Subject: Sheet loader for two laser cutters

We need a gantry loader with a five-drawer sheet rack, to feed two laser cutters in job shops. One operator now spends half a shift slinging sheets by crane. The loader should take one sheet from any drawer and lay it on either cutter's table. Volume is 40 a year.

Sheets are mild steel, 3,000 x 1,500 mm, up to 500 kg each, often oily and stuck together. Two sheets must never reach a table. Each drawer holds a 3,000 kg pack, set down on slings, and comes out by itself.

The cutters are fixed. Their shuttle tables lie in one line, 1,750 mm wide, slat tops 810 mm and undersides 190 mm above the floor, free ends 4,600 mm apart, bed middles 7,800 mm apart. The cabins start 3,160 mm behind the free ends and are 2,060 mm high. The rack stands between the tables, with its drawers opening into that gap. A crane passes overhead, so stay below 6.6 m.

We want 30 m/min along the line, 10 m/min up and down, and sheets placed within 2 mm every time. A sheet must not fall if power, air or any one gripping circuit fails.

The halls have steel dust, 400 V three-phase, air at 0.6 to 0.7 MPa, and concrete floors that are seldom level. The loader without stock should weigh at most 6 t, so that it travels on one light truck.

We are steel fabricators. We pay for no moulds or dies at this volume, and the longest piece we can machine is 5 m. Works cost should stay under 85,000 euros, without the control cabinet.

**Design reasoning**

**What the brief loads**

The moving parts come to 302 kg for the carriage and 412 kg for mast and head, both estimates. With a 500 kg sheet the lift carries 912 x 9.81 = 8.9 kN, and the beam carries 1,214 x 9.81 = 11.9 kN. A full drawer, itself about 235 kg, weighs 3,235 x 9.81 = 31.7 kN.

**Getting over tables and drawers**

1. *One beam on cantilever columns.* Drawers and tables need the floor in front. A bridge on two runways would need a second 10 m beam and more guide rail, against the cost and mass targets. One beam, 10,070 long, lies on four columns behind the sheet's path, with arms, knee braces and raking legs. The two inner legs run forward in the gaps between rack and tables; their foot plates, 25 thick, reach 10 under the tables' ends.

2. *Columns of 180 x 180 x 6 tube, S355.* The mast hangs 1,340 in front of the column axis. That gives 11.9 x 1.34 = 16 kN m, or about 20 with the beam's weight, and 88 MPa in the tube. Hollow sections keep the mass down.

3. *Beam of 220 x 220 x 10 tube.* Twist decides it, because it moves the cups. With the sheet over the left table, 4.9 kN x 0.47 m twists the bay by 0.00024 rad, which is 0.6 mm at the cups. A 180 x 8 tube would give 1.3 mm of the 2 allowed.

4. *Three beam lengths.* The longest is 4,196, inside the 5 m limit. They meet over the inner columns with splice plates. M16 bolts in 24 mm holes give 4 mm each way for lining up.

**Lowering a sheet without swing**

5. *A rigid mast.* A sheet on 2 m of rope, stopped sharply from 500 mm/s, swings 0.5 x √(2/9.81) = 0.23 m. A telescopic mast saves height but adds a second set of guides and their play. The 6.6 m ceiling lets a one-piece 220 x 220 x 5 tube rise to 5,980.

6. *Carriage rails on the beam's top and front.* The overhung mast tips the carriage: 8.9 kN x 0.40 / 0.22 m = 16 kN, or 8 kN forward on each top block before the carriage's own weight. The top rail therefore bears on a 5 mm shoulder, milled in one piece with its seat.

7. *Air balance for the lift.* The 2 kW servo gives 7.7 N m. Through a 50:1 reducer that bears 330 N m and a 72 mm pinion, this is 330 / 0.036 = 9.17 kN, rated at 9.15 and barely above the load. Two 80 mm cylinders pull 2 x 4,536 mm² x 0.18 MPa = 1.6 kN at the top and 3.6 kN at the bottom, so the drive needs at most 7.3 kN at steady speed. A counterweight would add its mass to the beam. The 18 N m brake could hold 18 x 50 / 0.036 = 25 kN, but the reducer's peak of 590 N m sets the limit at 16 kN.

8. *Travel drive.* A 1.5 kW servo, 20:1 reducer and 90 mm pinion give 2.0 kN, or 1.6 m/s² with a full load. At 3,000 rpm the carriage could reach 707 mm/s.

**Taking one sheet, and keeping it**

9. *Suction cups.* A magnet's field passes through a thin top sheet and takes the next one too. Twelve 250 mm cups at -70 kPa hold 3.2 kN each, 38 kN against 4.9. Four ejectors serve three cups each, with the rows interleaved. If one circuit is lost, nine cups still hold 29 kN, and the most loaded one then carries close to 1.3. Vacuum lifting asks for twice the load, or 2.6 kN. A 160 mm cup would hold only 1.3, and it takes 160 x √2 = 226 mm to reach 2.6; 250 is a stock size. The larger cups grip more slowly and make the head 9 kg heavier.

10. *Peeler and probe.* A small cylinder rocks two fingers that lift the front left cup, and so the sheet's corner. A magnetic probe then checks for a second sheet.

**Bringing out three tonnes**

11. *Ladder frames in front of the rack.* On telescopic slides an open drawer would hang 885 in front of the rack: 31.7 x 0.885 = 28 kN m of tipping. Instead the tracks continue on two frames, which are bolted to the rack's front posts and stand on the floor at their far ends. A 14 mm, 500 kg sheet passes 68 above their posts.

12. *Steel wheels on flat bar.* They cost less than profile guides and tolerate dust. The front wheels carry 8.8 kN each. At the drawer's face the 31.8 mm axle sees 8.8 kN x 43 mm, or 120 MPa.

13. *A 200 W servo gearmotor on each level.* The gantry has no axis along the drawers, so it cannot pull them. An air cylinder with 1,650 stroke would not fit the 1,540 deep rack. Rack and pinion gives 1.05 kN; rolling resistance, taken as 2%, needs 0.63 kN.

**Cables and hoses**

14. The gantry's lines rise inside one column and run in a drag chain of radius 100 behind the beam. The 11 mm servo cables bend at 9.1 diameters, so they must be a type rated for 7.5. Motor and encoder cables run unbroken from their own sockets. A smaller chain of radius 75 feeds hose and bus to the mast.

**Making it, 40 a year**

- Frames, arms, drawers, mast: stock tube, sawn and welded. Ends are square or mitred.
- Plates: laser cut, with threaded holes drilled in a jig.
- Rail strips: sawn flat bar with 3 mm of stock, welded on, stress relieved, then milled and tapped, because welding bends a 4 m beam more than grinding could clean up.
- Carriage: welded and stress relieved before its block seats are milled.
- Cable troughs, motor shelves, console desk: cut and folded. Floor pins and ladder handles: bent rod. Cable guide: bent square tube.
- Pinions: 16MnCr5, turned, broached, hobbed, case hardened and ground. Wheels: 42CrMo4, turned. Cup stems and bushes: turned. Stem springs: coiled.
- Bought: rails, blocks, gear racks, servos, reducers, cylinders, receiver, valves, ejectors, cups, chains, switches, touch screen.

**Assembly and service**

1. Anchor the rack, fit drawer drives and drawers, then bolt on and level the ladder frames.
2. Stand the columns and plumb them on jack screws. Lay, align and bolt the beam, then grout the feet.
3. Fit travel rails, rack, chain and blocks. Lower the carriage on and fit its drive.
4. Lower the mast into its blocks. Fit the lift drive, cylinders and head.
5. Fit the lift chain, receiver, boxes and console, run the lines, and set the balance pressure.

A lubricator feeds the travel rack. Each cup has its own cock. A lockable valve at the column exhausts all the air from the floor.

**Check against the brief**

The model that follows has neither a fence nor a squaring station. The fence must be added before the loader is released; whether the station is needed too depends on the buyer's answer under placing.

- 500 kg sheet: met by calculation, 7.3 kN needed of 9.15.
- 3,000 kg drawers: to be tested. Axle and drive hold by calculation, at 120 of 345 MPa and 0.63 of 1.05 kN, but tracks and frames need a load test. The 85 mm pack ends at least 13 below the tops of its stops, but its uppermost sheets lie beside their sloping part.
- Packs set down on slings: to be tested. The slats leave 20 above the ribs and 15 above the drawer's left side to pull the slings out. The beam hangs over the back 310 of an open drawer, so the crane must bring packs in from the front, under it.
- Both tables: met. Beds need 3,900 of travel each way; the buffers allow 4,100 and 4,010, and the limit switches, 90 earlier, 4,010 and 3,920. At the beds the peeler's arm on the left and the cups on the right stay about 90 from the cabins, and a sheet lying 15 off centre 5,460 - 5,415 = 45, so the controller lowers the head no further out than the beds.
- Lowest drawer: met. Cups reach 347 above the floor, or 377 where the limit switch trips; the last sheet lies at 390.
- Speeds: met, 707 mm/s available for 500 and 188 for 167.
- Height: met, 5,980.
- Longest machined piece: met, 4,196.
- Mass: about 5.4 t, the sum of the parts. This is under 6 t without the fence and any squaring station; to be weighed with them.
- Placing within 2 mm: missed for a sheet that lies loose in its drawer. Stops and guides leave it 10 each way in depth and 15 sideways, and nothing centres it afterwards. The loader's own repeatability is to be tested: a full sheet moves the cups by an estimated 1.9 mm, so almost nothing is left. Question to the buyer: can both cutters find a sheet's edge and angle, and cut from there? If not, a station that squares each sheet must be added, folding in between the ladder frames while the drawers are shut, since tables and open drawers fill the floor under the beam. Its stops must be set off by half the shift, 1.9 / 2 = 0.95 mm, to leave about 1 mm for all other errors; its fit, cost, mass and time per sheet have to be worked out.
- One sheet only: to be tested with oily packs. The probe's range must also be checked against a 14 mm sheet; if it falls short, a larger probe is needed.
- No dropped sheet: to be tested, with power and air cut for brakes and check valves, and with one suction circuit off, where the most loaded cup carries close to 1.3 kN. Twice that is 2.6 kN, and each cup holds 3.2 by calculation.
- Uneven floors: open. Columns and ladder frames have levelling screws, but the rack's own posts have none and need shims, which are not in the model. The anchors leave 60 - 25 - 3 - 18 = 14 for shims or grout under a foot. The buyer must say how far the floors fall; beyond that, longer anchors and jack screws are needed.
- Steel dust: to be tested. Guide blocks have wipers and wheel bearings are sealed.
- Supply: open until the buyer confirms that the 400 V supply has a neutral, which the 230 V drawer drives need; without one, the cabinet needs a transformer. Air pressure: met, as the peeler's 245 N is reckoned at 0.6 MPa and the service unit takes 1.0.
- Cost: not costed; parts, work, fence and any squaring station must be priced against the 85,000 euros before release. Stock sections, the single beam, drawer wheels and the absence of special tools serve it.
- Keeping people clear: missed. The ladder frames are open, so the site needs a fence. It must be supplied with the loader, with interlocked gates or light curtains that stop gantry and drawers before anyone reaches them. Its line round rack and tables, the way in for packs, the curtains' distance from moving parts, its cost and its mass have to be worked out.

Points to watch: in a fast stroke the balance air may pull an estimated 4.8 kN, 0.8 more than the empty mast weighs, so drive and brake must hold it down; they can, at 9.15 and 16. A servo cable rated for 10 diameters must not go into the travel chain, nor an 8 mm bus cable so rated into the lift chain.

design.py (build123d, millimetres) builds the pieces and their assembly, and ends with product, the parts list, where each made piece names the folder of its shop programs. Part 1 of 5:

FILE: design.py
"""Gantry sheet loader: a beam on four cantilever columns, a servo carriage, an air-balanced mast with a vacuum frame, and a five-drawer rack."""

from math import acos, atan2, cos, degrees, hypot, pi, radians, sin, tan

from build123d import *


UP, DOWN, LEFT, RIGHT, FRONT, BACK = (0, 0, 1), (0, 0, -1), (-1, 0, 0), (1, 0, 0), (0, -1, 0), (0, 1, 0)
SIDES = (-1, 1)
ACROSS = {"X": Plane.YZ, "Y": Plane.ZX, "Z": Plane.XY}
CLEAR = {4: 4.5, 5: 5.5, 6: 6.6, 8: 9, 10: 11, 12: 13.5, 16: 17.5, 20: 22}
COARSE = {4: 0.7, 5: 0.8, 6: 1, 8: 1.25, 10: 1.5, 12: 1.75, 16: 2, 20: 2.5}
WASHERS = {8: (8.4, 16, 1.6), 10: (10.5, 20, 2), 12: (13, 24, 2.5), 16: (17, 30, 3), 20: (21, 37, 3)}
CAP_T, RIB_T, FOOT_T = 6, 10, 25

# Columns. A section is (w, h, wall), or (w, h) if solid
COLUMN = (180, 180, 6)
COLUMN_X, COLUMN_Y = (-5230, -2100, 2100, 4540), 540
FEED = 2  # the column that carries the cables
RAKER_WAY = (1, -1, -1, 1)  # outer rakers run back, clear of the tables
ARM_Z, ARM_FRONT = 2800, -440
ARM_TOP = ARM_Z + COLUMN[1]
ARM_LENGTH = COLUMN_Y + COLUMN[1] / 2 - ARM_FRONT - 2 * CAP_T
ARM_Y = ARM_FRONT + CAP_T + ARM_LENGTH / 2
KNEE_LENGTH, KNEE_SLOPE = 540, 35
RAKER_LENGTH, RAKER_SLOPE = 1000, 45
RAKER_REACH = COLUMN[1] / 2 + RAKER_LENGTH * cos(radians(RAKER_SLOPE))
FOOT, ANCHOR_SPAN, ANCHOR_HOLE, TOE = 420, 320, 26, 50
JACK_SPAN, JACK = 200, (16, 40)  # these screws set each column plumb; its feet are then packed and grouted
FOOT_RIB, SADDLE_RIB = (110, 120), (55, 100)
SADDLE, PAD, PAD_X = (300, 220, 20), (140, 210, 20), 78
SADDLE_BOLTS = [(122, y) for y in (-63, -21, 21, 63)]
SITE_HOLE, SITE_WASHER = 24, (17, 40, 6)  # M16 with 4 of play each way, under DIN 7349 washers
CABLE_HOLE = 50

# Beam, in three lengths that meet over the inner columns
BEAM = (220, 220, 10)
BEAM_Y, BEAM_Z = ARM_FRONT + BEAM[0] / 2, ARM_TOP + SADDLE[2] + PAD[2] + BEAM[1] / 2
BEAM_TOP, BEAM_BACK = BEAM_Z + BEAM[1] / 2, BEAM_Y + BEAM[0] / 2
JOINT_X, JOINT_GAP, SPLICE, SPLICE_Z, SPLICE_BOLTS = COLUMN_X[1:3], 4, (320, 150, 15), BEAM_Z - 10, (80, 80, 85)
SPANS = [(-5380, JOINT_X[0] - JOINT_GAP / 2), (JOINT_X[0] + JOINT_GAP / 2, JOINT_X[1] - JOINT_GAP / 2), (JOINT_X[1] + JOINT_GAP / 2, 4690)]
# The rail strips lie clamped on a true table while the tube is packed up and welded to them, so its bow stays out of the seats. Beams and mast are then
# stress relieved and pressed straight to within half the stock, and their seats are cut on the portal mill
STRIP_T, STRIP_STOCK = 12, 3
DOWEL, DOWEL_PROUD, DOWEL_PITCH = (6, 16), 5, 560  # reamed in line after welding; the mast's master rail and the racks are pushed against them
TOP_STRIP, FRONT_STRIP, TOP_STRIP_Y = (120, STRIP_T), (40, STRIP_T), -380
RAIL_SHOULDER = 5  # the overhung mast pulls the top rail forward against this step, which is milled with the seat
CAM, CAM_LENGTH, CAM_Y = (30, 6), 150, -290
MARK, MARK_X, MARK_Y = (20, 80), (-2200, 1500), BEAM_BACK + 10  # reference flags, on a line of their own
SENSOR_GAP, X_OVERTRAVEL, Z_OVERTRAVEL = 2, 90, 30  # the limit switches reach 4, and see their flags this far before the buffers

# Profile guides: rail width and height, overall height, block width and length, screw square and depth
GUIDE_35, GUIDE_30 = (34, 29, 55, 70, 112, 50, 12), (28, 26, 45, 60, 98, 40, 10)
RAIL_PITCH, RAIL_SINK, GUIDE_PLAY = 80, 12, 0.04
X_RAIL_LENGTH, X_RAIL_START, X_RAILS = 3280, -5280, 3
TOP_RAIL_Y, FRONT_RAIL_Z = -400, 3060
SHOULDER_FACE = TOP_RAIL_Y - GUIDE_35[0] / 2 - TOP_STRIP_Y  # from the top strip's middle
Z_RAIL_LENGTH, Z_RAIL_START, Z_RAIL_X = 2880, 2850, 80

# Gear racks: module, teeth, side of the square, screw line from the back, screw, its sink, holes along it
X_RACK, Z_RACK, DRAWER_RACK = (3, 880, 29, 9, 8, 9, range(125, 8294, 250)), (3, 244, 29, 9, 8, 9, range(50, 2300, 200)), (4, 138, 30, 8, 6, 7, range(40, 1335, 255))
X_RACK_START, X_PITCH_Y = -4620, -326  # four butted lengths, drawn as one
Z_RACK_START, DRAWER_RACK_START = 3300, 125
X_TEETH, Z_TEETH, DRAWER_TEETH, BACKLASH, DRAWER_BACKLASH = 30, 24, 20, 0.2, 0.8
X_RADIUS, Z_RADIUS, DRAWER_RADIUS = X_RACK[0] * X_TEETH / 2, Z_RACK[0] * Z_TEETH / 2, DRAWER_RACK[0] * DRAWER_TEETH / 2
X_RATIO, Z_RATIO = 20, 50

# Mast
MAST_X, MAST_Y = -60, -800
TRAVEL, LIFT = (-4100, 4010), (-2085, 45)
MAST, MAST_Z, MAST_LENGTH = (220, 220, 5), 2805, 3124
MAST_MID, MAST_BACK, MAST_FRONT = MAST_Z + MAST_LENGTH / 2, MAST_Y + MAST[1] / 2, MAST_Y - MAST[1] / 2
MAST_FOOT = (320, 240, 20)
FOOT_BOLTS = [(s * 135, y) for s in SIDES for y in (-90, -30, 30, 90)]
WIDE_STRIP, NARROW_STRIP, WIDE_STRIP_X = (80, STRIP_T), (30, STRIP_T), -55
COVER, COVER_Z, COVER_SCREWS = (180, 370, 1.5), (3000, 3495, 4215, 4950, 5685), (150, 340)
MAST_STOP, MAST_STOP_FRONT, STOP_RIB, STOP_RIB_X = (50, 165, 15), -60, (150, 120), 95
GUIDE_ARM, GUIDE_ARM_X, GUIDE_ARM_Z, GUIDE_ARM_SCREWS = (500, 60, 8), 150, 5450, (150, 30)
DUCT, DUCT_X, DUCT_TOP, DUCT_LEGS, DUCT_RADIUS = (50, 50, 3), 368, 5440, (530, 220), 130
MAST_INLET = (-870, 5475, 30)
# A drag chain stands behind the right cylinder and arches over into the mouth of the cable guide
LIFT_CHAIN, LIFT_CHAIN_Z, LIFT_CHAIN_RUNS = (36, 23, 3, 30.5, 16, 5), 5195, (1098, 122)  # width, height, wall, pitch, screw spacing, screw
LIFT_CHAIN_RADIUS = 75
CHAIN_STAND, CHAIN_STAND_LENGTH, CHAIN_TIE, CHAIN_TIE_Z = (30, 50, 4), 2080, (10, 30), 3625

# Carriage; x from the mast's axis
CARRIAGE, CARRIAGE_Z = (640, 730, 15), 2910
SEAT_DEPTH, SEAT_ROOM = 1, 10  # the blocks' seats are milled after welding
CARRIAGE_TOP = CARRIAGE_Z + CARRIAGE[1]
CARRIAGE_BACK = ARM_FRONT - STRIP_T - GUIDE_35[2] + SEAT_DEPTH
CARRIAGE_FRONT = CARRIAGE_BACK - CARRIAGE[2]
GUIDE_PLATE = (310, CARRIAGE[1], 25)
GUIDE_FACE = MAST_BACK + STRIP_T + GUIDE_30[2] - SEAT_DEPTH
GUIDE_BACK = GUIDE_FACE + GUIDE_PLATE[2]
WEB_X, CHEEK_X = 140, 305
DECK_Z, DECK_T, DECK_BACK, WING = BEAM_TOP + STRIP_T + GUIDE_35[2] - SEAT_DEPTH, 15, -110, (-505, -190)
DECK_TOP = DECK_Z + DECK_T
RISER = (125, -160)
CHEEK_SLANT, CHEEK_HOLE = 80, (-330, 3480)
X_BLOCK_X, Z_BLOCK_Z = 230, (2985, 3565)
X_PINION, Z_PINION = (-405, X_PITCH_Y + X_RADIUS), (15, 3430)
SWITCH_X = (-130, 130)
LEDGE, LEDGE_X, COLLAR_T, LEDGE_RIB = (150, 275, 20), 245, 12, (260, 175)
CYLINDER_X, CYLINDER_Y, CYLINDER_Z = 232, -705, CARRIAGE_Z + LEDGE[2]
CYLINDER, CYLINDER_LENGTH, CYLINDER_CAP, CYLINDER_SCREWS = 95, 2400, 50, 72  # ISO 15552, bore 80
PISTON, PISTON_ROOM = 50, 60  # the buffers stop the mast this far before the pistons reach their caps
STRIKER, STRIKER_X = (60, 80, 5), (-40, 190)  # under the deck
BUFFER, BUFFER_Y, BUFFER_Z, BUFFER_BRACKET_T = (60, 60), -155, DECK_Z - STRIKER[1] / 2, 25
LIFT_BUFFER, HEAD_BUFFER, LIFT_BUFFER_Y, BUFFER_SHELF_T = (100, 50), (100, 100), -580, 20
RECEIVER, RECEIVER_AT, RECEIVER_FEET = (220, 720), (10, 3460), (400, 260)
REGULATOR_Z, REGULATOR_SCREWS = 3610, 40
TOW, TOW_LENGTH = (10, 60), 140
CABLE_TAB, CABLE_TAB_AT = (90, 60, 10), (-440, 3385)

# Drives of travel and lift, along their shafts from the reducer's face
FLANGE, FLANGE_SCREWS, FLANGE_HOLE, FLANGE_SINK, PILOT = (170, 170, 20), 140, 14, (15, 9), 110
REDUCER_LENGTH, REDUCER_SCREWS, SERVO_SCREWS, SERVO_FLANGE_T = 170, 92, 102.5, 12  # bolt circles 130 and 145
HUB_SCREW = (17, 7, 19 - REDUCER_LENGTH)
X_SERVO_LENGTH, Z_SERVO_LENGTH, BRAKE_LENGTH, ENCODER_LENGTH = 150, 170, 50, 32
SHAFT = (32, 30, 80, 10, 8)  # diameter, shoulder, end, DIN 6885 key width and height
PINION_LENGTH, PINION_FACE, PINION_HUB, PINION_RECESS, END_WASHER = 57, 30, 54, (46, 6), (44, 4)
SMALL_SHAFT, SMALL_SCREWS, SMALL_PILOT = (14, 5, 35, 5, 5), 36.8, 40  # size 60 planetary face, bolt circle 52
SMALL_LENGTH, SMALL_FACE, SMALL_HUB, SMALL_WASHER = 40, 26, 30, (22, 3)

# Drag chain and its tray behind the beam, boxes
TRAY, TRAY_LENGTH, END_TRAY_LENGTH, TRAY_Y, TRAY_Z = (2, 2, 102, 96, 90), SPANS[1][1], 1216, -35, BEAM_Z - BEAM[1] / 2  # a fold: thickness, radius, flat, leg, angle
TRAY_ARM, TRAY_ARM_LENGTH, TRAY_ARM_X = (25, 110, 6), 240, (390, 1120, 1850, 2340, 3080, 3560, 4300)
TRAY_ARM_HEEL = 24  # the arm's welded edge begins above the beam's round corner
TRAY_INLET, TRAY_INLET_X = (86, 130), 1960
CHAIN, CHAIN_RADIUS, CHAIN_BEND_X, CHAIN_FIXED_X = (100, 44, 5, 56, 50, 6), 100, -2224, 112
CHAIN_Z = TRAY_Z + TRAY[0] + CHAIN[1] / 2 + CHAIN_RADIUS
CHAIN_END, LIFT_CHAIN_END = (60, 12), (50, DUCT[0] / 2 - DUCT[2] - LIFT_CHAIN[1] / 2)  # moving brackets: length and floor
CHAIN_RUNS = (CHAIN_FIXED_X + CHAIN[3] / 2 - CHAIN_BEND_X, MAST_X + CHAIN_END[0] / 2 - CHAIN_BEND_X)
# The upper run glides on the lower one, and past the fixed end on bars of the same height, with the cables lying between them
GLIDE, GLIDE_LENGTH, GLIDE_PITCH, GLIDE_SCREWS = (12, 20), 972, 976, (-366, -122, 122, 366)
GLIDE_Z = TRAY[0] + CHAIN[1] - GLIDE[1] / 2
BOX, BOX_WALL, BOX_SCREWS, LID_SCREWS, BOX_ENTRY, BOX_TOP_SCREWS = (180, 300, 100), 4, (120, 240), (164, 284), 90, 70
TERMINAL_SCREWS = 136
JUNCTION_AT, FEED_BOX_Z, AIR_UNIT_Z, STAND_T = (-414, -400, 3490), 1300, 1560, 6
MOTOR_BOX_Z, SOCKET, SOCKET_PITCH, SOCKET_ROWS = 650, (25, 1.5), 52, (-80, -30, 20)
HOSE_HOLE, HOSE_Z, BOX_OUTLET, TAB_HOLE = 20, 1940, 50.5, 40.5  # M50 and M40 glands
EARTH_Z, DECK_EARTH = 1495, (265, -200)

# Head
HEAD_PLATE, HEAD_TOP = (590, 250, 20), MAST_Z - MAST_FOOT[2]
SPAR, SPAR_LENGTH, SPAR_X, SPAR_Y, SPAR_TOP = (60, 60, 5), 2600, 130, 285, 2682
SLEEVE, SLEEVE_HOLE = (20, 4), 20.2  # keeps the bolts from crushing the spar
HEAD_PAD, HEAD_PAD_BOLTS, HEAD_RIB_X = (165, 60, 10), 125, (200, 264)
ARCH, ARCH_OPENING = (660, 148), (300, 62)
HEAD_STOP = (2 * HEAD_RIB_X[0] - RIB_T, 140, 20)  # behind the arch
COUPLING_SCREWS = 76
CROSS_ARM, CROSS_ARM_LENGTH, CROSS_ARM_X = (50, 50, 4), 1280, 55
CROSS_ARM_TOP = SPAR_TOP - SPAR[1]
CUP_X, CUP_Y, CUP, CUP_Z = [-1160 + 835 * k for k in range(4)], (-550, 0, 550), (250, 38), 2432
HOLDER, HOLDER_TOP, CLAMP_SCREWS, CLAMP_Y, CONTACT_X = (160, 95, 8), CROSS_ARM_TOP - CROSS_ARM[0], 68, 45, -27
STRAP, STEM_WASHER = (88, 30, 12), (17.5, 56, 5)  # DIN 440; the contact switch looks up at the washer, and loses it once the cup is pushed in 3
BUSH, BUSH_FLANGE, BUSH_PRESS = (20, 28, 45), (32, 25), 0.07  # pressing closes the bore by 0.05
STEM_D, STEM_BORE, STEM_STROKE, STEM_THREADS = 19.85, 8, 30, (15, 24)
STEM_Z = CUP_Z + CUP[1]
STEM_STEP, STEM_SHOULDER = HOLDER_TOP - BUSH[2] - STEM_STROKE - STEM_Z, HOLDER_TOP + BUSH_FLANGE[1] - STEM_Z
SPRING, SPRING_LENGTH, SPRING_FREE = (35, 2.5), HOLDER_TOP - HOLDER[2] - STEM_Z, 108
EJECTOR_Y, EJECTOR_SCREWS = 150, 140
PROBE_AT, PROBE_D = (CUP_X[1], -165), 42  # measures the thickness of what the cups hold
VALVE_PLATE, VALVE_SCREWS = (140, 620, 5), (80, 220)
# The peeler's cylinder rocks a shaft, whose two fingers lift the front left cup by its stem washer, and with it the sheet's corner; sizes from the shaft
PEEL_AT, PEEL_T, PEEL_BOLTS = (CUP_X[0] - 40, MAST_Y - SPAR_Y - SPAR[0] / 2, SPAR_TOP - 80), 10, (60, 110)
PEEL_RISE = SPAR_TOP - SPAR[1] / 2 - PEEL_AT[2]
PEEL_ANCHOR, PEEL_PIN, PEEL_STROKE, PEEL_EYE, PEEL_PLAY = (-240, PEEL_RISE), (25, 71), 50, 14, 0.1
PEEL_SHAFT, PEEL_TIP, FINGER_T, FINGER_Y = (16, 268), (39, -10, 5), 8, 23
ROD_SPACER, BARREL_SPACER, BARREL_EYE, FINGER_FLOAT = (10.2, 18, 6), (8.2, 16, 16), (8, 16), 1  # ISO 6432 rear eye, bore 25
PEEL_OPEN = hypot(PEEL_PIN[0] - PEEL_ANCHOR[0], PEEL_PIN[1] - PEEL_ANCHOR[1])

# Rack
POST, RACK_INSIDE, RACK_DEPTH, RACK_TOP = (100, 100, 6), 1780, 1540, 2450
POST_X, POST_Y, POST_LENGTH = RACK_INSIDE + POST[0] / 2, (POST[1] / 2, RACK_DEPTH - POST[1] / 2), RACK_TOP - CAP_T - FOOT_T
SILL, SILL_Z, TIE, TIE_Z = (100, 100, 4), 125, (80, 80, 4), 2395
RACK_FOOT, RACK_FOOT_RIM, RACK_ANCHOR = 260, 60, 160
STUB_X, STUB_LENGTH = 975, 200
BRACE, BRACE_LENGTH, BRACE_SLOPE = (30, 6), 4100, 34
BRACE_PAD, BRACE_PAD_LENGTH, BRACE_PAD_X = (80, 30), 60, 1660  # leaves the drawers their run-out
TRACK, TRACK_STOP, TRACK_STOP_LENGTH, TRACK_STOP_X = (30, 80), (40, 40), 75, 1722
DRAWER_BUFFER, RUN_OUT, SHUT_SWITCH_Z, SHUT_GAP = (40, 25), 20, 32, 4  # a shut drawer stands clear of its buffers, and a switch sees its back corner
LEVELS = [255 + 415 * k for k in range(5)]
GATE_Y, GATE_Z, GATE_BAR, GATE_SILL_Z, GATE_BAR_Z = (-1500, -120), (60, 2344), (60, 60, 3), 110, 2310
GATE_RIB, GATE_WEB = (70, 150), (450, 450)
HINGE_AT, HINGE_Z, HINGE_LUG = (1824, -40), (480, 2150), (50, 20)
BOLT_AT, BOLT_D, BOLT_LEGS, BOLT_BEND, BOLT_LUG, BOLT_LUG_Z = (1715, -1565), 16, (230, 150), 30, (150, 50, 25), (80, 155)
BOLT_SLEEVE, BOLT_SLEEVE_LENGTH = (30, 6), BOLT_LUG_Z[1] - BOLT_LUG_Z[0] - BOLT_LUG[2]  # takes the nuts' clamping force, and makes both lugs carry
SHOE, SHOE_ANCHORS = (70, 220), [(0, 75), (0, 145)]  # holds the ladder frame square and spreads its load
GRIP, GRIP_Z = (400, 70), 1100

# Drawers
DRAWER, DRAWER_FRONT, DRAWER_TRAVEL = (3350, 1510, 120), 10, 1650
DRAWER_Y = DRAWER_FRONT + DRAWER[1] / 2
DRAWER_BEAM, DRAWER_SIDE, DRAWER_RIB, SLAT, END_SLAT = (60, 120, 5), (120, 60, 5), (80, 80, 3), (40, 60, 3), (40, 60, 4)
RIB_PITCH, RIB_TOP, SLAT_Y, SLAT_TOP = 770, 115, (-450, 0, 450), 135  # the slats stand proud, so slings pull out over the ribs
DRAWER_RIB_X = [RIB_PITCH * (k - 1.5) for k in range(4)]
# A pack of 3 t stands 85 high; the stops and guides enclose it, and their tops slope toward it
STOP_TOP, STOP_LOW, SHEET_TAB, TAB_SLOPE = 235, 70, (12, 90), 55
BACK_STOP_X, SHEET_GUIDE_X, SHEET_GUIDE_LENGTH, FRONT_STOP = 1430, 1515, 105, (10, 40)
HANDLE_Z, HANDLE_SCREWS = 85, 70
WHEEL_Y, WHEEL, WHEEL_FLANGE, WHEEL_FACES = (250, 1400), 100, 116, (15, 23, 63)
BEARING, BEARING_AT, AXLE_HOLE, AXLE_D, AXLE_END = (25, 52, 20.6), 35, 32, 31.8, 61  # 3205 double row
SHAFT_RING, BORE_RING = (23.9, 1.2, 1.3), (55, 2, 2.15)  # DIN 471 and DIN 472: groove diameter, ring, groove width
# The pinion lies on top of the drawer's rack, which is close to the wheels. Slots in the shelf set the mesh with the drawer empty;
# the rack may then rise 1 or sink 3, of which a full load takes 1
RACK_BAR, RACK_BAR_X = (16, 16), 1647
DRAWER_DRIVE = (1702, 175, DRAWER[2] + DRAWER_RACK[2] - DRAWER_RACK[0] + DRAWER_RADIUS)
SHELF, SHELF_WIDTH, SHELF_Z, SHELF_SCREWS, SHELF_SLOT = (12, 18, 85, 155, 90), 130, DRAWER_DRIVE[2] + 5, (50, 80), (18, 12)
SHELF_X, SHELF_Y = DRAWER_DRIVE[0] - SHELF[0], POST[1] + SHELF[0] + SHELF[1]
SHELF_AXIS = (SHELF_Y - DRAWER_DRIVE[1], SHELF_Z - DRAWER_DRIVE[2])
SHELF_POST = POST_X - DRAWER_DRIVE[0] - SHELF[1]

# Console and the two laser cutters that the loader serves
CONSOLE_AT, CONSOLE_BASE, POLE, POLE_LENGTH, POLE_OUTLET = (-3060, -4250), (330, 400, 25), (40, 3), 850, (20, 40)
DESK, DESK_WIDTH, DESK_X, SCREEN, SCREEN_AT, VESA, STOP_BUTTON = (5, 5, 240, 380, 80), 460, 70, (390, 540, 60), 295, 100, (-170, -170)
CONSOLE_FOOT, CONSOLE_FEET, KEYBOARD, KEYBOARD_AT, KEYBOARD_SCREWS = (50, 25), (260, 330), (130, 330, 16), (-165, 45), 280
FLOOR_COVER, FLOOR_COVER_Y = (84, 14, 2250), -1650  # from under the table to the console
TABLE_X, TABLE_WIDTH, TABLE_TOP, CABIN = (2300, 5460), 1750, 810, (2000, 2300, 2060)
BED_X = 3900  # the middle of each table's slats


def at(x, y, z, way=UP, right=None):
    """A place whose z axis points that way."""
    return Location(Plane((x, y, z), x_dir=right or (BACK if abs(way[0]) == 1 else RIGHT), z_dir=way))


def upright(x, y, z, heading, t=RIB_T):
    """A plate on edge, its x axis at that heading, centred on its thickness."""
    return Pos(x, y, z) * Rot(0, 0, heading) * Rot(90, 0, 0) * Pos(0, 0, -t / 2)


def square(w, h=None, x=0, y=0):
    return [(x + a * w / 2, y + b * (h or w) / 2) for a in SIDES for b in SIDES]


def pair(w, x=0, y=0):
    return [(x + a * w / 2, y) for a in SIDES]


def polar(r, a):
    return r * cos(a), r * sin(a)


def rail_holes(length):
    return [RAIL_PITCH * (k + 0.5) for k in range(length // RAIL_PITCH)]


def rack_length(rack):
    return pi * rack[0] * rack[1]


def rack_holes(rack):
    """Along the rack, and from its pitch line."""
    return [(s, rack[0] - rack[2] + rack[3]) for s in rack[6]]


def rack_datums(rack):
    return [(s, rack[0] - rack[2] - DOWEL[0] / 2) for s in range(30, int(rack_length(rack)), DOWEL_PITCH)]


X_RAIL_HOLES = [X_RAIL_START + s for s in rail_holes(X_RAILS * X_RAIL_LENGTH)]
X_RACK_HOLES = [(X_RACK_START + s, X_PITCH_Y + y) for s, y in rack_holes(X_RACK)]
X_DATUMS = [(X_RACK_START + s, X_PITCH_Y + y) for s, y in rack_datums(X_RACK)]
Z_DATUMS = [(z, (GUIDE_30[0] + DOWEL[0]) / 2 - Z_RAIL_X) for z in range(Z_RAIL_START + 20, Z_RAIL_START + Z_RAIL_LENGTH, DOWEL_PITCH)]
Z_DATUMS += [(Z_RACK_START + s, Z_PINION[0] - Z_RADIUS + x) for s, x in rack_datums(Z_RACK)]


# Features

def block(x0, x1, y0, y1, z0, z1, mode=Mode.ADD):
    with Locations(((x0 + x1) / 2, (y0 + y1) / 2, (z0 + z1) / 2)):
        Box(abs(x1 - x0), abs(y1 - y0), abs(z1 - z0), mode=mode)


def boss(d, z0, z1, spots=((0, 0),), mode=Mode.ADD):
    with Locations(*[(x, y, (z0 + z1) / 2) for x, y in spots]):
        Cylinder(d / 2, abs(z1 - z0), mode=mode)


def bore(d, z0, z1, spots=((0, 0),)):
    boss(d, z0, z1, spots, Mode.SUBTRACT)


def drill(d, depth, spots, way):
    """Holes into a face that looks that way."""
    with Locations(*[at(*spot, way) for spot in spots]):
        Cylinder(d / 2, depth, align=(Align.CENTER, Align.CENTER, Align.MAX), mode=Mode.SUBTRACT)


def spigot(d, length, spots, way):
    with Locations(*[at(*spot, way) for spot in spots]):
        Cylinder(d / 2, length, align=(Align.CENTER, Align.CENTER, Align.MIN))


def stock(section, length, axis):
    """A length of bar or of cold-formed tube (EN 10219), centred on the origin."""
    with BuildSketch(ACROSS[axis]) as profile:
        if len(section) == 2:
            Rectangle(*section)
        else:
            w, h, wall = section
            RectangleRounded(w, h, 2 * wall)
            RectangleRounded(w - 2 * wall, h - 2 * wall, wall, mode=Mode.SUBTRACT)
    extrude(profile.sketch, amount=length / 2, both=True)


def mitred(section, length, start, end):
    stock(section, length + 4 * section[0], "Z")
    split(bisect_by=Plane((0, 0, -length / 2), z_dir=(-tan(radians(start)), 0, 1)), keep=Keep.TOP)
    split(bisect_by=Plane((0, 0, length / 2), z_dir=(-tan(radians(end)), 0, 1)), keep=Keep.BOTTOM)


def plate(w, h, t, r=3, x=0, y=0, z=0, mode=Mode.ADD):
    with BuildSketch(Plane.XY.offset(z)) as face:
        with Locations((x, y)):
            RectangleRounded(w, h, r)
    extrude(face.sketch, amount=t, mode=mode)


def outline(points, t, r=0, plane=Plane.XY, mode=Mode.ADD):
    with BuildSketch(plane) as face:
        Polygon(*points, align=None)
        if r:
            fillet(face.vertices(), r)
    extrude(face.sketch, amount=t, dir=plane.z_dir, mode=mode)


def prism(sides, flats, z0, z1, mode=Mode.ADD):
    with BuildSketch(Plane.XY.offset(z0)) as face:
        RegularPolygon(flats / 2, sides, major_radius=False, rotation=22.5 * (sides == 8))
    extrude(face.sketch, amount=z1 - z0, mode=mode)


def turned(profile, mode=Mode.ADD):
    """A closed profile of (diameter, z), revolved."""
    with BuildSketch(Plane.XZ) as half:
        Polygon(*[(d / 2, z) for d, z in profile], align=None)
    revolve(half.sketch, Axis.Z, mode=mode)


def leg_plane(fold):
    """The outer face of a folded leg; x runs up the leg and z into the sheet."""
    t, r, _, _, angle = fold
    return Pos(0, 0, t + r) * Rot(0, -angle, 0) * Pos(0, 0, -t - r)


def folded(fold, width):
    """A flat that ends at x = 0, and a leg bent up from it."""
    t, r, flat, leg, angle = fold
    on_leg = [(p.X, p.Z) for p in ((leg_plane(fold) * Pos(s, 0, z)).position for s, z in ((0, 0), (leg, 0), (leg, t), (0, t)))]
    with BuildSketch(Plane.XZ) as section:
        with BuildLine():
            Polyline((0, t), (-flat, t), (-flat, 0), (0, 0))
            CenterArc((0, t + r), r + t, -90, angle)
            Polyline(*on_leg)
            CenterArc((0, t + r), r, -90, angle)
        make_face()
    extrude(section.sketch, amount=width / 2, both=True)


def involute_teeth(module, teeth, z0, z1, backlash=BACKLASH, root_radius=0):
    pitch, pressure = module * teeth / 2, radians(20)
    base, tip, root = pitch * cos(pressure), pitch + module, pitch - 1.25 * module
    start = max(base, root)
    radii = [start + (tip - start) * f for f in (0, 0.1, 0.35, 0.65, 1)]
    half = [(pi * module / 2 - backlash) / (2 * pitch) + tan(pressure) - pressure - tan(acos(base / r)) + acos(base / r) for r in radii]
    with BuildSketch(Plane.XY.offset(z0)) as wheel:
        with BuildLine():
            for k in range(teeth):
                a, step = 2 * pi * k / teeth, 2 * pi / teeth
                for s in SIDES:
                    Spline(*[polar(r, a + s * h) for r, h in zip(radii, half)])
                    if root < base:
                        Line(polar(root, a + s * half[0]), polar(base, a + s * half[0]))
                ThreePointArc(polar(tip, a - half[-1]), polar(tip, a), polar(tip, a + half[-1]))
                ThreePointArc(polar(root, a + half[0]), polar(root, a + step / 2), polar(root, a + step - half[0]))
        make_face()
        if root_radius:
            fillet([corner for corner in wheel.vertices() if hypot(corner.X, corner.Y) < root + 0.01], root_radius)
    extrude(wheel.sketch, amount=z1 - z0, dir=UP)


def sawn(section, length, axis):
    with BuildPart() as piece:
        stock(section, length, axis)
    return piece.part


def gusset(w, h, land=15):
    with BuildPart() as piece:
        outline([(0, 0), (w, 0), (w, land), (land, h), (0, h)], RIB_T)
    return piece.part


def tube_cap(section):
    with BuildPart() as piece:
        plate(section[0] - 2, section[1] - 2, CAP_T, 2 * section[2] - 1)
        bore(6, 0, CAP_T)  # vent for welding
    return piece.part


# Columns

def make_column():
    return sawn(COLUMN, ARM_Z - FOOT_T, "Z")


def make_feed_column():
    back, mid = COLUMN[1] / 2, (ARM_Z + FOOT_T) / 2
    with BuildPart() as piece:
        stock(COLUMN, ARM_Z - FOOT_T, "Z")
        drill(CABLE_HOLE, COLUMN[2], [(0, back, z + BOX_ENTRY - mid) for z in (FEED_BOX_Z, MOTOR_BOX_Z)], BACK)
        drill(HOSE_HOLE, COLUMN[2], [(0, back, HOSE_Z - mid)], BACK)
        drill(6, COLUMN[2], [(x, back, z - mid) for x, z in square(*BOX_SCREWS, y=FEED_BOX_Z) + square(*BOX_SCREWS, y=MOTOR_BOX_Z) + pair(REGULATOR_SCREWS, y=AIR_UNIT_Z) + [(0, EARTH_Z)]], BACK)
    return piece.part


def make_column_arm():
    with BuildPart() as piece:
        stock(COLUMN, ARM_LENGTH, "Y")
        bore(CABLE_HOLE, -COLUMN[0], COLUMN[0], [(0, COLUMN_Y - ARM_Y)])  # cable way
    return piece.part


def make_knee_brace():
    with BuildPart() as piece:
        mitred(COLUMN, KNEE_LENGTH, KNEE_SLOPE, KNEE_SLOPE - 90)
    return piece.part


def make_raker():
    with BuildPart() as piece:
        mitred(COLUMN, RAKER_LENGTH, -RAKER_SLOPE, 90 - RAKER_SLOPE)
    return piece.part


def make_column_foot():
    with BuildPart() as piece:
        plate(FOOT, FOOT, FOOT_T, 15)
        bore(ANCHOR_HOLE, 0, FOOT_T, square(ANCHOR_SPAN))
        bore(JACK[0], 0, FOOT_T, square(ANCHOR_SPAN, JACK_SPAN))
    return piece.part


def make_raker_foot():
    with BuildPart() as piece:
        plate(FOOT, FOOT, FOOT_T, 15)
        bore(ANCHOR_HOLE, 0, FOOT_T, pair(ANCHOR_SPAN, y=ANCHOR_SPAN / 2))
        bore(JACK[0], 0, FOOT_T, pair(ANCHOR_SPAN, y=JACK_SPAN / 2))
    return piece.part


def make_foot_rib():
    return gusset(*FOOT_RIB)


def make_saddle_rib():
    return gusset(*SADDLE_RIB, land=10)


def make_arm_cap():
    return tube_cap(COLUMN)


def make_saddle():
    with BuildPart() as piece:
        plate(*SADDLE, 5)
        bore(SITE_HOLE, 0, SADDLE[2], [(s * x, y) for s in SIDES for x, y in SADDLE_BOLTS])
    return piece.part


# Beam

def span_length(k):
    return SPANS[k][1] - SPANS[k][0]


def on_span(k, spots):
    return [(x - sum(SPANS[k]) / 2, y) for x, y in spots if SPANS[k][0] < x < SPANS[k][1]]


def tapped_strip(section, length, spots, datums=()):
    with BuildPart() as piece:
        stock(section, length, "X")
        bore(8, -STRIP_T, STRIP_T, spots)
        if datums:
            bore(DOWEL[0], -STRIP_T, STRIP_T, datums)
    return piece.part


def top_strip(k):
    screws = [(x, TOP_RAIL_Y) for x in X_RAIL_HOLES] + X_RACK_HOLES
    length = span_length(k)
    with BuildPart() as piece:
        add(tapped_strip(TOP_STRIP, length, *[on_span(k, [(x, y - TOP_STRIP_Y) for x, y in spots]) for spots in (screws, X_DATUMS)]))
        block(-length / 2, length / 2, -TOP_STRIP[0] / 2, SHOULDER_FACE, STRIP_T / 2, STRIP_T / 2 + RAIL_SHOULDER)
    return piece.part


def front_strip(k):
    return tapped_strip(FRONT_STRIP, span_length(k), on_span(k, [(x, 0) for x in X_RAIL_HOLES]))


def beam(k):
    with BuildPart() as piece:
        stock(BEAM, span_length(k), "X")
        drill(16, BEAM[2], [(x, BEAM[0] / 2, z + SPLICE_Z - BEAM_Z) for x, z in on_span(k, [(joint + x, z) for joint in JOINT_X for x, z in SPLICE_HOLES])], BACK)
    return piece.part


def make_left_beam():
    return beam(0)


def make_middle_beam():
    return beam(1)


def make_right_beam():
    return beam(2)


def make_left_top_strip():
    return top_strip(0)


def make_middle_top_strip():
    return top_strip(1)


def make_right_top_strip():
    return top_strip(2)


def make_left_front_strip():
    return front_strip(0)


def make_middle_front_strip():
    return front_strip(1)


def make_right_front_strip():
    return front_strip(2)


def make_beam_pad():
    with BuildPart() as piece:
        plate(*PAD, 5, x=PAD_X)
        bore(16, 0, PAD[2], SADDLE_BOLTS)
    return piece.part


def make_beam_cap():
    return tube_cap(BEAM)


SPLICE_HOLES = [spot for s in SIDES for spot in square(*SPLICE_BOLTS[:2], x=s * SPLICE_BOLTS[2])]


def make_splice_plate():
    with BuildPart() as piece:
        plate(*SPLICE, 10)
        bore(SITE_HOLE, 0, SPLICE[2], SPLICE_HOLES)
    return piece.part


def make_buffer_bracket():
    y, z = BUFFER_Y - BEAM_BACK, BUFFER_Z - BEAM_Z
    with BuildPart() as piece:
        outline([(0, -70), (40, -70), (y + 30, 90), (y + 30, z), (y - 30, z), (0, 90)], BUFFER_BRACKET_T)
        boss(60, 0, BUFFER_BRACKET_T, [(y, z)])
        bore(10, 0, BUFFER_BRACKET_T, [(y, z)])
    return piece.part


def make_buffer_rib():
    return gusset(160, 90)


def make_switch_flag():
    return sawn(CAM, CAM_LENGTH, "X")


def make_reference_flag():
    return sawn(MARK, CAM_LENGTH, "X")


def make_tray_arm():
    low, high, t = TRAY_ARM
    with BuildPart() as piece:
        outline([(0, TRAY_ARM_HEEL), (TRAY_ARM_HEEL + low, -low), (TRAY_ARM_LENGTH, -low), (TRAY_ARM_LENGTH, 0), (TRAY_ARM_LENGTH / 2, 0), (0, high)], t)
    return piece.part


TRAY_X, END_TRAY_X = TRAY_LENGTH / 2, [JOINT_X[1] + (END_TRAY_LENGTH + JOINT_GAP) * (k + 0.5) for k in range(2)]
GLIDE_X = [JOINT_X[1] + GLIDE_PITCH * (k - 1.5) for k in range(4)]
FEED_GLIDE_HOLES, END_GLIDE_HOLES = (
    [tray - x - s for x in GLIDE_X for s in GLIDE_SCREWS if abs(tray - x - s) < length / 2] for tray, length in ((TRAY_X, TRAY_LENGTH), (END_TRAY_X[0], END_TRAY_LENGTH))
)
TRAY_CHAIN_HOLES, TRAY_INLET_AT = pair(CHAIN[4], -TRAY[2] / 2, TRAY_X - CHAIN_FIXED_X), (-TRAY[2] / 2, TRAY_X - TRAY_INLET_X)


def trough(length, glide_holes=()):
    folded(TRAY, length)
    if glide_holes:
        drill(CLEAR[6], TRAY[0], [(TRAY[0] + TRAY[1], y, GLIDE_Z) for y in glide_holes], RIGHT)
    mirror(about=Plane.YZ.offset(-TRAY[2] / 2))


def make_chain_tray():
    with BuildPart() as piece:
        trough(TRAY_LENGTH)
    return piece.part


def make_end_tray():
    with BuildPart() as piece:
        trough(END_TRAY_LENGTH, END_GLIDE_HOLES)
    return piece.part


def make_feed_tray():
    with BuildPart() as piece:
        trough(TRAY_LENGTH, FEED_GLIDE_HOLES)
        bore(CLEAR[6], 0, TRAY[0], TRAY_CHAIN_HOLES)
        plate(*TRAY_INLET, TRAY[0], 10, *TRAY_INLET_AT, mode=Mode.SUBTRACT)
    return piece.part


def make_glide_bar():
    with BuildPart() as piece:
        stock(GLIDE, GLIDE_LENGTH, "X")
        drill(6, GLIDE[0], [(x, GLIDE[0] / 2, 0) for x in GLIDE_SCREWS], BACK)
    return piece.part


# Carriage

X_BLOCK_SCREWS = [spot for s in SIDES for spot in square(GUIDE_35[5], x=s * X_BLOCK_X)]
Z_BLOCK_SCREWS = [spot for s in SIDES for z in Z_BLOCK_Z for spot in square(GUIDE_30[5], x=s * Z_RAIL_X, y=z - CARRIAGE_Z)]
X_SWITCHES = [(x, CAM_Y) for x in SWITCH_X] + [(SWITCH_X[0], MARK_Y)]
X_SWITCH_HOLES, Z_SWITCH_HOLES = [(x, y - CARRIAGE_BACK) for x, y in X_SWITCHES], [(Z_PINION[0], Z_BLOCK_Z[1] - CARRIAGE_Z)]  # M12 x 1
# Block seats, from and to along x, y and z; the blocks of the master rails bear on one edge of theirs
CARRIAGE_SEAT = (-CARRIAGE[0] / 2, CARRIAGE[0] / 2, 0, FRONT_RAIL_Z - CARRIAGE_Z + GUIDE_35[3] / 2 + SEAT_ROOM, 0, SEAT_DEPTH)
RECEIVER_HOLES = square(*RECEIVER_FEET, y=RECEIVER_AT[0] - CARRIAGE_BACK)
DECK_EDGE = TOP_RAIL_Y - CARRIAGE_BACK + GUIDE_35[3] / 2
DECK_SEAT = (WING[0], CARRIAGE[0] / 2, DECK_EDGE - GUIDE_35[3] - SEAT_ROOM, DECK_EDGE, 0, SEAT_DEPTH)
GUIDE_SEATS = [(x - GUIDE_30[3] / 2, x + GUIDE_30[3] / 2 + SEAT_ROOM, 0, GUIDE_PLATE[1], GUIDE_PLATE[2] - SEAT_DEPTH, GUIDE_PLATE[2]) for x in (-Z_RAIL_X, Z_RAIL_X - SEAT_ROOM / 2)]


def make_carriage_plate():
    t = CARRIAGE[2]
    with BuildPart() as piece:
        plate(*CARRIAGE, 5, y=CARRIAGE[1] / 2)
        block(*CARRIAGE_SEAT, Mode.SUBTRACT)
        plate(FLANGE[0] + 16, FLANGE[1] + 50, t, 8, Z_PINION[0], Z_PINION[1] - CARRIAGE_Z + 17, mode=Mode.SUBTRACT)  # the lift drive passes
        for z in Z_BLOCK_Z:
            plate(240, 70, t, 10, y=z - CARRIAGE_Z, mode=Mode.SUBTRACT)  # way for a driver to the lift blocks
        bore(CLEAR[8], 0, t, [(x, y + FRONT_RAIL_Z - CARRIAGE_Z) for x, y in X_BLOCK_SCREWS])
        bore(6, 0, t, pair(REGULATOR_SCREWS, CYLINDER_X, REGULATOR_Z - CARRIAGE_Z))
    return piece.part


def make_guide_plate():
    t, x, y = GUIDE_PLATE[2], Z_PINION[0], Z_PINION[1] - CARRIAGE_Z
    with BuildPart() as piece:
        plate(*GUIDE_PLATE, 3, y=GUIDE_PLATE[1] / 2)
        for seat in GUIDE_SEATS:
            block(*seat, Mode.SUBTRACT)
        bore(PILOT, 0, t, [(x, y)])
        bore(12, 0, t, square(FLANGE_SCREWS, x=x, y=y))
        bore(CLEAR[8], 0, t, Z_BLOCK_SCREWS)
        bore(12, 0, t, Z_SWITCH_HOLES)
    return piece.part


def make_carriage_web():
    w, h = CARRIAGE_FRONT - GUIDE_BACK, CARRIAGE[1] - 20
    with BuildPart() as piece:
        plate(w, h, RIB_T, 2, w / 2, h / 2)
    return piece.part


def make_buffer_shelf():
    deep = CARRIAGE_FRONT - GUIDE_BACK
    with BuildPart() as piece:
        plate(2 * WEB_X - RIB_T, deep, BUFFER_SHELF_T, 8, y=GUIDE_BACK + deep / 2 - LIFT_BUFFER_Y)
        bore(16, 0, BUFFER_SHELF_T)
    return piece.part


def make_deck():
    half, back, wing = CARRIAGE[0] / 2, DECK_BACK - CARRIAGE_BACK, WING[1] - CARRIAGE_BACK
    prong, tip = RECEIVER_FEET[0] / 2, RECEIVER_AT[0] + RECEIVER_FEET[1] / 2 + 20 - CARRIAGE_BACK
    x, y = X_PINION[0], X_PINION[1] - CARRIAGE_BACK
    prongs = [spot for p in (prong, -prong) for spot in ((p + 25, back), (p + 25, tip), (p - 25, tip), (p - 25, back))]
    with BuildPart() as piece:
        outline([(WING[0], 0), (half, 0), (half, back), *prongs, (-half, back), (-half, wing), (WING[0], wing)], DECK_T, 8)
        bore(PILOT, 0, DECK_T, [(x, y)])
        block(*DECK_SEAT, Mode.SUBTRACT)
        bore(12, 0, DECK_T, square(FLANGE_SCREWS, x=x, y=y))
        bore(CLEAR[8], 0, DECK_T, [(u, v + TOP_RAIL_Y - CARRIAGE_BACK) for u, v in X_BLOCK_SCREWS])
        bore(8, 0, DECK_T, RECEIVER_HOLES)
        bore(12, 0, DECK_T, X_SWITCH_HOLES)
        bore(6, 0, DECK_T, [(DECK_EARTH[0], DECK_EARTH[1] - CARRIAGE_BACK)])
    return piece.part


def make_cheek():
    w, h = DECK_BACK - CARRIAGE_BACK, CARRIAGE_TOP - DECK_TOP
    with BuildPart() as piece:
        outline([(0, 0), (w, 0), (w, h / 3), (w - CHEEK_SLANT, h), (0, h)], RIB_T, 3)
        bore(CABLE_HOLE, 0, RIB_T, [(CHEEK_HOLE[0] - CARRIAGE_BACK, CHEEK_HOLE[1] - DECK_TOP)])
    return piece.part


LEDGE_AXIS = (CYLINDER_X - LEDGE_X, CYLINDER_Y - CARRIAGE_FRONT + LEDGE[1] / 2)


def make_cylinder_ledge():
    with BuildPart() as piece:
        plate(*LEDGE, 5)
        bore(46, 0, LEDGE[2], [LEDGE_AXIS])  # ISO 15552 nose, 45
        bore(CLEAR[10], 0, LEDGE[2], square(CYLINDER_SCREWS, None, *LEDGE_AXIS))
    return piece.part


def make_cylinder_steady():
    with BuildPart() as piece:
        plate(*LEDGE[:2], COLLAR_T, 5)
        plate(CYLINDER + 1, CYLINDER + 1, COLLAR_T, 10, *LEDGE_AXIS, mode=Mode.SUBTRACT)
    return piece.part


def make_ledge_rib():
    with BuildPart() as piece:
        outline([(0, 0), (LEDGE_RIB[0], 0), (LEDGE_RIB[0], 20), (LEDGE_RIB[0] / 2, LEDGE_RIB[1]), (0, LEDGE_RIB[1])], RIB_T)
    return piece.part


STRIKER_LENGTH = STRIKER_X[1] - STRIKER_X[0] - 2 * CAP_T
TOW_Y = BUFFER_Y + (STRIKER[0] + TOW_LENGTH) / 2
DUCT_Y = MAST_FRONT + DUCT[1] / 2
LIFT_CHAIN_Y = DUCT_Y + 2 * DUCT_RADIUS
CHAIN_STAND_AT = (DUCT_X - 2 * LIFT_CHAIN_RADIUS - (LIFT_CHAIN[1] + CHAIN_STAND[0]) / 2, LIFT_CHAIN_Y, CYLINDER_Z + LEDGE_RIB[1] + COLLAR_T + CHAIN_STAND_LENGTH / 2)
CHAIN_TIE_LENGTH = CARRIAGE_FRONT - LIFT_CHAIN_Y - CHAIN_STAND[1] / 2
LIFT_CHAIN_SCREW_Z = (LIFT_CHAIN_Z - LIFT_CHAIN_RUNS[0] + LIFT_CHAIN[3] / 2, LIFT_CHAIN_Z - LIFT_CHAIN_RUNS[1] + LIFT_CHAIN_END[0] / 2)


def make_striker():
    return sawn(STRIKER, STRIKER_LENGTH, "X")


def make_striker_cap():
    return tube_cap(STRIKER)


def make_tow_arm():
    with BuildPart() as piece:
        stock(TOW, TOW_LENGTH, "Y")
        bore(CLEAR[6], -TOW[0], TOW[0], [(0, y) for y, _ in pair(CHAIN[4], TRAY_Y - TOW_Y)])
    return piece.part


def make_chain_stand():
    with BuildPart() as piece:
        stock(CHAIN_STAND, CHAIN_STAND_LENGTH, "Z")
        drill(5, CHAIN_STAND[2], [(CHAIN_STAND[0] / 2, y, LIFT_CHAIN_SCREW_Z[0] - CHAIN_STAND_AT[2]) for y, _ in pair(LIFT_CHAIN[4])], RIGHT)
    return piece.part


def make_chain_tie():
    return sawn(CHAIN_TIE, CHAIN_TIE_LENGTH, "Y")


def make_cable_tab():
    with BuildPart() as piece:
        plate(*CABLE_TAB, 3, x=CABLE_TAB[0] / 2)
        bore(TAB_HOLE, 0, CABLE_TAB[2], [(DUCT_X - CHEEK_X - RIB_T / 2, 0)])
    return piece.part


def make_box_stand():
    low = JUNCTION_AT[2] - DECK_TOP
    with BuildPart() as piece:
        plate(BOX[0] - 10, low + BOX[1] / 2, STAND_T, 3, y=(BOX[1] / 2 - low) / 2)
        bore(CABLE_HOLE, 0, STAND_T, [(0, -BOX_ENTRY)])
        bore(6, 0, STAND_T, square(*BOX_SCREWS))
    return piece.part


SOCKETS = [(k * SOCKET_PITCH, y) for y in SOCKET_ROWS for k in (1, 0, -1)]  # two servos, their encoders, five drawers


def make_socket_plate():
    with BuildPart() as piece:
        plate(BOX[0], BOX[1], BOX_WALL, 8)
        bore(CLEAR[5], 0, BOX_WALL, square(*LID_SCREWS))
        bore(SOCKET[0], 0, BOX_WALL, SOCKETS)  # M25 x 1.5
    return piece.part

def make_drive_flange():
    t = FLANGE[2]
    with BuildPart() as piece:
        plate(*FLANGE, 10)
        turned([(0, 0), (PILOT + 1, 0), (PILOT, 0.5), (PILOT, t - 0.5), (PILOT + 1, t), (0, t)], Mode.SUBTRACT)
        bore(CLEAR[8], 0, t, square(REDUCER_SCREWS))
        bore(FLANGE_SINK[0], t - FLANGE_SINK[1], t, square(REDUCER_SCREWS))
        bore(FLANGE_HOLE, 0, t, square(FLANGE_SCREWS))  # oversize, to set the backlash
    return piece.part


def keyway_top(shaft):
    """From the axis to the floor of the hub's keyway, DIN 6885."""
    return shaft[0] / 2 + {10: 3.3, 5: 2.3}[shaft[3]]


def pinion_bore(d, length, recess=None):
    mouth = [(d, length - recess[1]), (recess[0], length - recess[1]), (recess[0], length)] if recess else [(d, length)]
    return [(d + 1.6, 0), (d, 0.8), *mouth]


def main_pinion(teeth):
    with BuildPart() as piece:
        involute_teeth(X_RACK[0], teeth, PINION_LENGTH - PINION_FACE, PINION_LENGTH)
        boss(PINION_HUB, 0, PINION_LENGTH - PINION_FACE)
        turned([(0, 0), *pinion_bore(SHAFT[0], PINION_LENGTH, PINION_RECESS), (0, PINION_LENGTH)], Mode.SUBTRACT)
        block(0, keyway_top(SHAFT), -SHAFT[3] / 2, SHAFT[3] / 2, 0, PINION_LENGTH, Mode.SUBTRACT)
    return piece.part


def make_travel_pinion():
    return main_pinion(X_TEETH)


def make_lift_pinion():
    return main_pinion(Z_TEETH)


def make_drawer_pinion():
    with BuildPart() as piece:
        involute_teeth(DRAWER_RACK[0], DRAWER_TEETH, SMALL_LENGTH - SMALL_FACE, SMALL_LENGTH, DRAWER_BACKLASH, DRAWER_RACK[0] / 2)
        boss(SMALL_HUB, 0, SMALL_LENGTH - SMALL_FACE)
        turned([(0, 0), *pinion_bore(SMALL_SHAFT[0], SMALL_LENGTH), (0, SMALL_LENGTH)], Mode.SUBTRACT)
        block(0, keyway_top(SMALL_SHAFT), -SMALL_SHAFT[3] / 2, SMALL_SHAFT[3] / 2, 0, SMALL_LENGTH, Mode.SUBTRACT)
    return piece.part


def ring(inside, outside, t):
    with BuildPart() as piece:
        boss(outside, 0, t)
        bore(inside, 0, t)
    return piece.part


def make_end_washer():
    return ring(CLEAR[12], *END_WASHER)


def make_small_end_washer():
    return ring(CLEAR[5], *SMALL_WASHER)


# Mast

def make_mast():
    half, wall = MAST[0] / 2, MAST[2]
    screws = [spot for z in COVER_Z for spot in square(*COVER_SCREWS, y=z)] + square(*GUIDE_ARM_SCREWS, y=GUIDE_ARM_Z)
    with BuildPart() as piece:
        stock(MAST, MAST_LENGTH, "Z")
        drill(5, wall, [(x, -half, z - MAST_MID) for x, z in screws], FRONT)
        drill(CABLE_HOLE, wall, [(0, -half, z - MAST_MID) for z in COVER_Z], FRONT)  # to draw the cables down
        drill(MAST_INLET[2], wall, [(half, MAST_INLET[0] - MAST_Y, MAST_INLET[1] - MAST_MID)], RIGHT)
    return piece.part


Z_STRIP_MID = Z_RAIL_START + Z_RAIL_LENGTH / 2


def make_wide_mast_strip():
    rail = [(s - Z_RAIL_LENGTH / 2, -Z_RAIL_X - WIDE_STRIP_X) for s in rail_holes(Z_RAIL_LENGTH)]
    rack = [(Z_RACK_START + s - Z_STRIP_MID, Z_PINION[0] - Z_RADIUS + y - WIDE_STRIP_X) for s, y in rack_holes(Z_RACK)]
    return tapped_strip(WIDE_STRIP, Z_RAIL_LENGTH, rail + rack, [(z - Z_STRIP_MID, x - WIDE_STRIP_X) for z, x in Z_DATUMS])


def make_narrow_mast_strip():
    return tapped_strip(NARROW_STRIP, Z_RAIL_LENGTH, [(s - Z_RAIL_LENGTH / 2, 0) for s in rail_holes(Z_RAIL_LENGTH)])


def make_mast_foot():
    with BuildPart() as piece:
        plate(*MAST_FOOT, 10)
        bore(CABLE_HOLE, 0, MAST_FOOT[2])
        bore(CLEAR[16], 0, MAST_FOOT[2], FOOT_BOLTS)
    return piece.part


def make_mast_cap():
    return tube_cap(MAST)


def make_mast_stop():
    half, (side, back, t) = MAST[0] / 2, MAST_STOP
    with BuildPart() as piece:
        outline([(-half - side, MAST_STOP_FRONT), (-half, MAST_STOP_FRONT), (-half, half), (half, half), (half, half + back), (-half - side, half + back)], t, 5)
    return piece.part


def make_stop_rib():
    return gusset(*STOP_RIB)


def make_mast_cover():
    with BuildPart() as piece:
        plate(*COVER, 6)
        bore(CLEAR[5], 0, COVER[2], square(*COVER_SCREWS))
    return piece.part


def make_guide_arm():
    with BuildPart() as piece:
        plate(*GUIDE_ARM, 4, x=GUIDE_ARM_X)
        bore(CLEAR[5], 0, GUIDE_ARM[2], square(*GUIDE_ARM_SCREWS))
    return piece.part


def make_cable_guide():
    low, across = -DUCT_LEGS[0], 2 * DUCT_RADIUS
    with BuildPart() as piece:
        with BuildLine(Plane.YZ):
            Line((0, 0), (0, low))
            ThreePointArc((0, low), (DUCT_RADIUS, low - DUCT_RADIUS), (across, low))
            Line((across, low), (across, low + DUCT_LEGS[1]))
        with BuildSketch():
            RectangleRounded(DUCT[0], DUCT[1], 2 * DUCT[2])
            RectangleRounded(DUCT[0] - 2 * DUCT[2], DUCT[1] - 2 * DUCT[2], DUCT[2], mode=Mode.SUBTRACT)
        sweep()
        drill(CLEAR[5], DUCT[2], [(DUCT[0] / 2, y, LIFT_CHAIN_SCREW_Z[1] - DUCT_TOP) for y, _ in pair(LIFT_CHAIN[4], across)], RIGHT)
    return piece.part


# Head

HEAD_RIB_HEIGHT = HEAD_TOP - HEAD_PLATE[2] - SPAR_TOP - HEAD_PAD[2]
COUPLING_HOLES = [spot for s in SIDES for spot in pair(COUPLING_SCREWS, s * CYLINDER_X, CYLINDER_Y - MAST_Y)]
SPAR_BOLT_X = [MAST_X + x for s in SIDES for x, _ in pair(HEAD_PAD_BOLTS, s * CYLINDER_X)]


def make_head_plate():
    with BuildPart() as piece:
        plate(*HEAD_PLATE, 5)
        bore(CABLE_HOLE, 0, HEAD_PLATE[2])
        bore(16, 0, HEAD_PLATE[2], FOOT_BOLTS)
        bore(10, 0, HEAD_PLATE[2], COUPLING_HOLES)
    return piece.part


def make_head_arch():
    half, top, gap, clear, seat = ARCH[0] / 2, ARCH[1], ARCH_OPENING[0] / 2, ARCH_OPENING[1], HEAD_TOP - SPAR_TOP + 5
    with BuildPart() as piece:
        with BuildSketch():
            with BuildLine():
                Line((0, clear), (gap - clear, clear))
                RadiusArc((gap - clear, clear), (gap, 0), clear)
                Polyline((gap, 0), (half, 0), (half, 85))
                RadiusArc((half, 85), (gap - 10, top), -400)
                Polyline((gap - 10, top), (gap - 60, seat), (0, seat))
                mirror(about=Plane.YZ)
            make_face()
            with Locations(*[(s * x, 0) for s in SIDES for x in HEAD_RIB_X]):
                Rectangle(RIB_T + 0.4, HEAD_PAD[2] + HEAD_RIB_HEIGHT, align=(Align.CENTER, Align.MIN), mode=Mode.SUBTRACT)
        extrude(amount=RIB_T, dir=UP)
    return piece.part
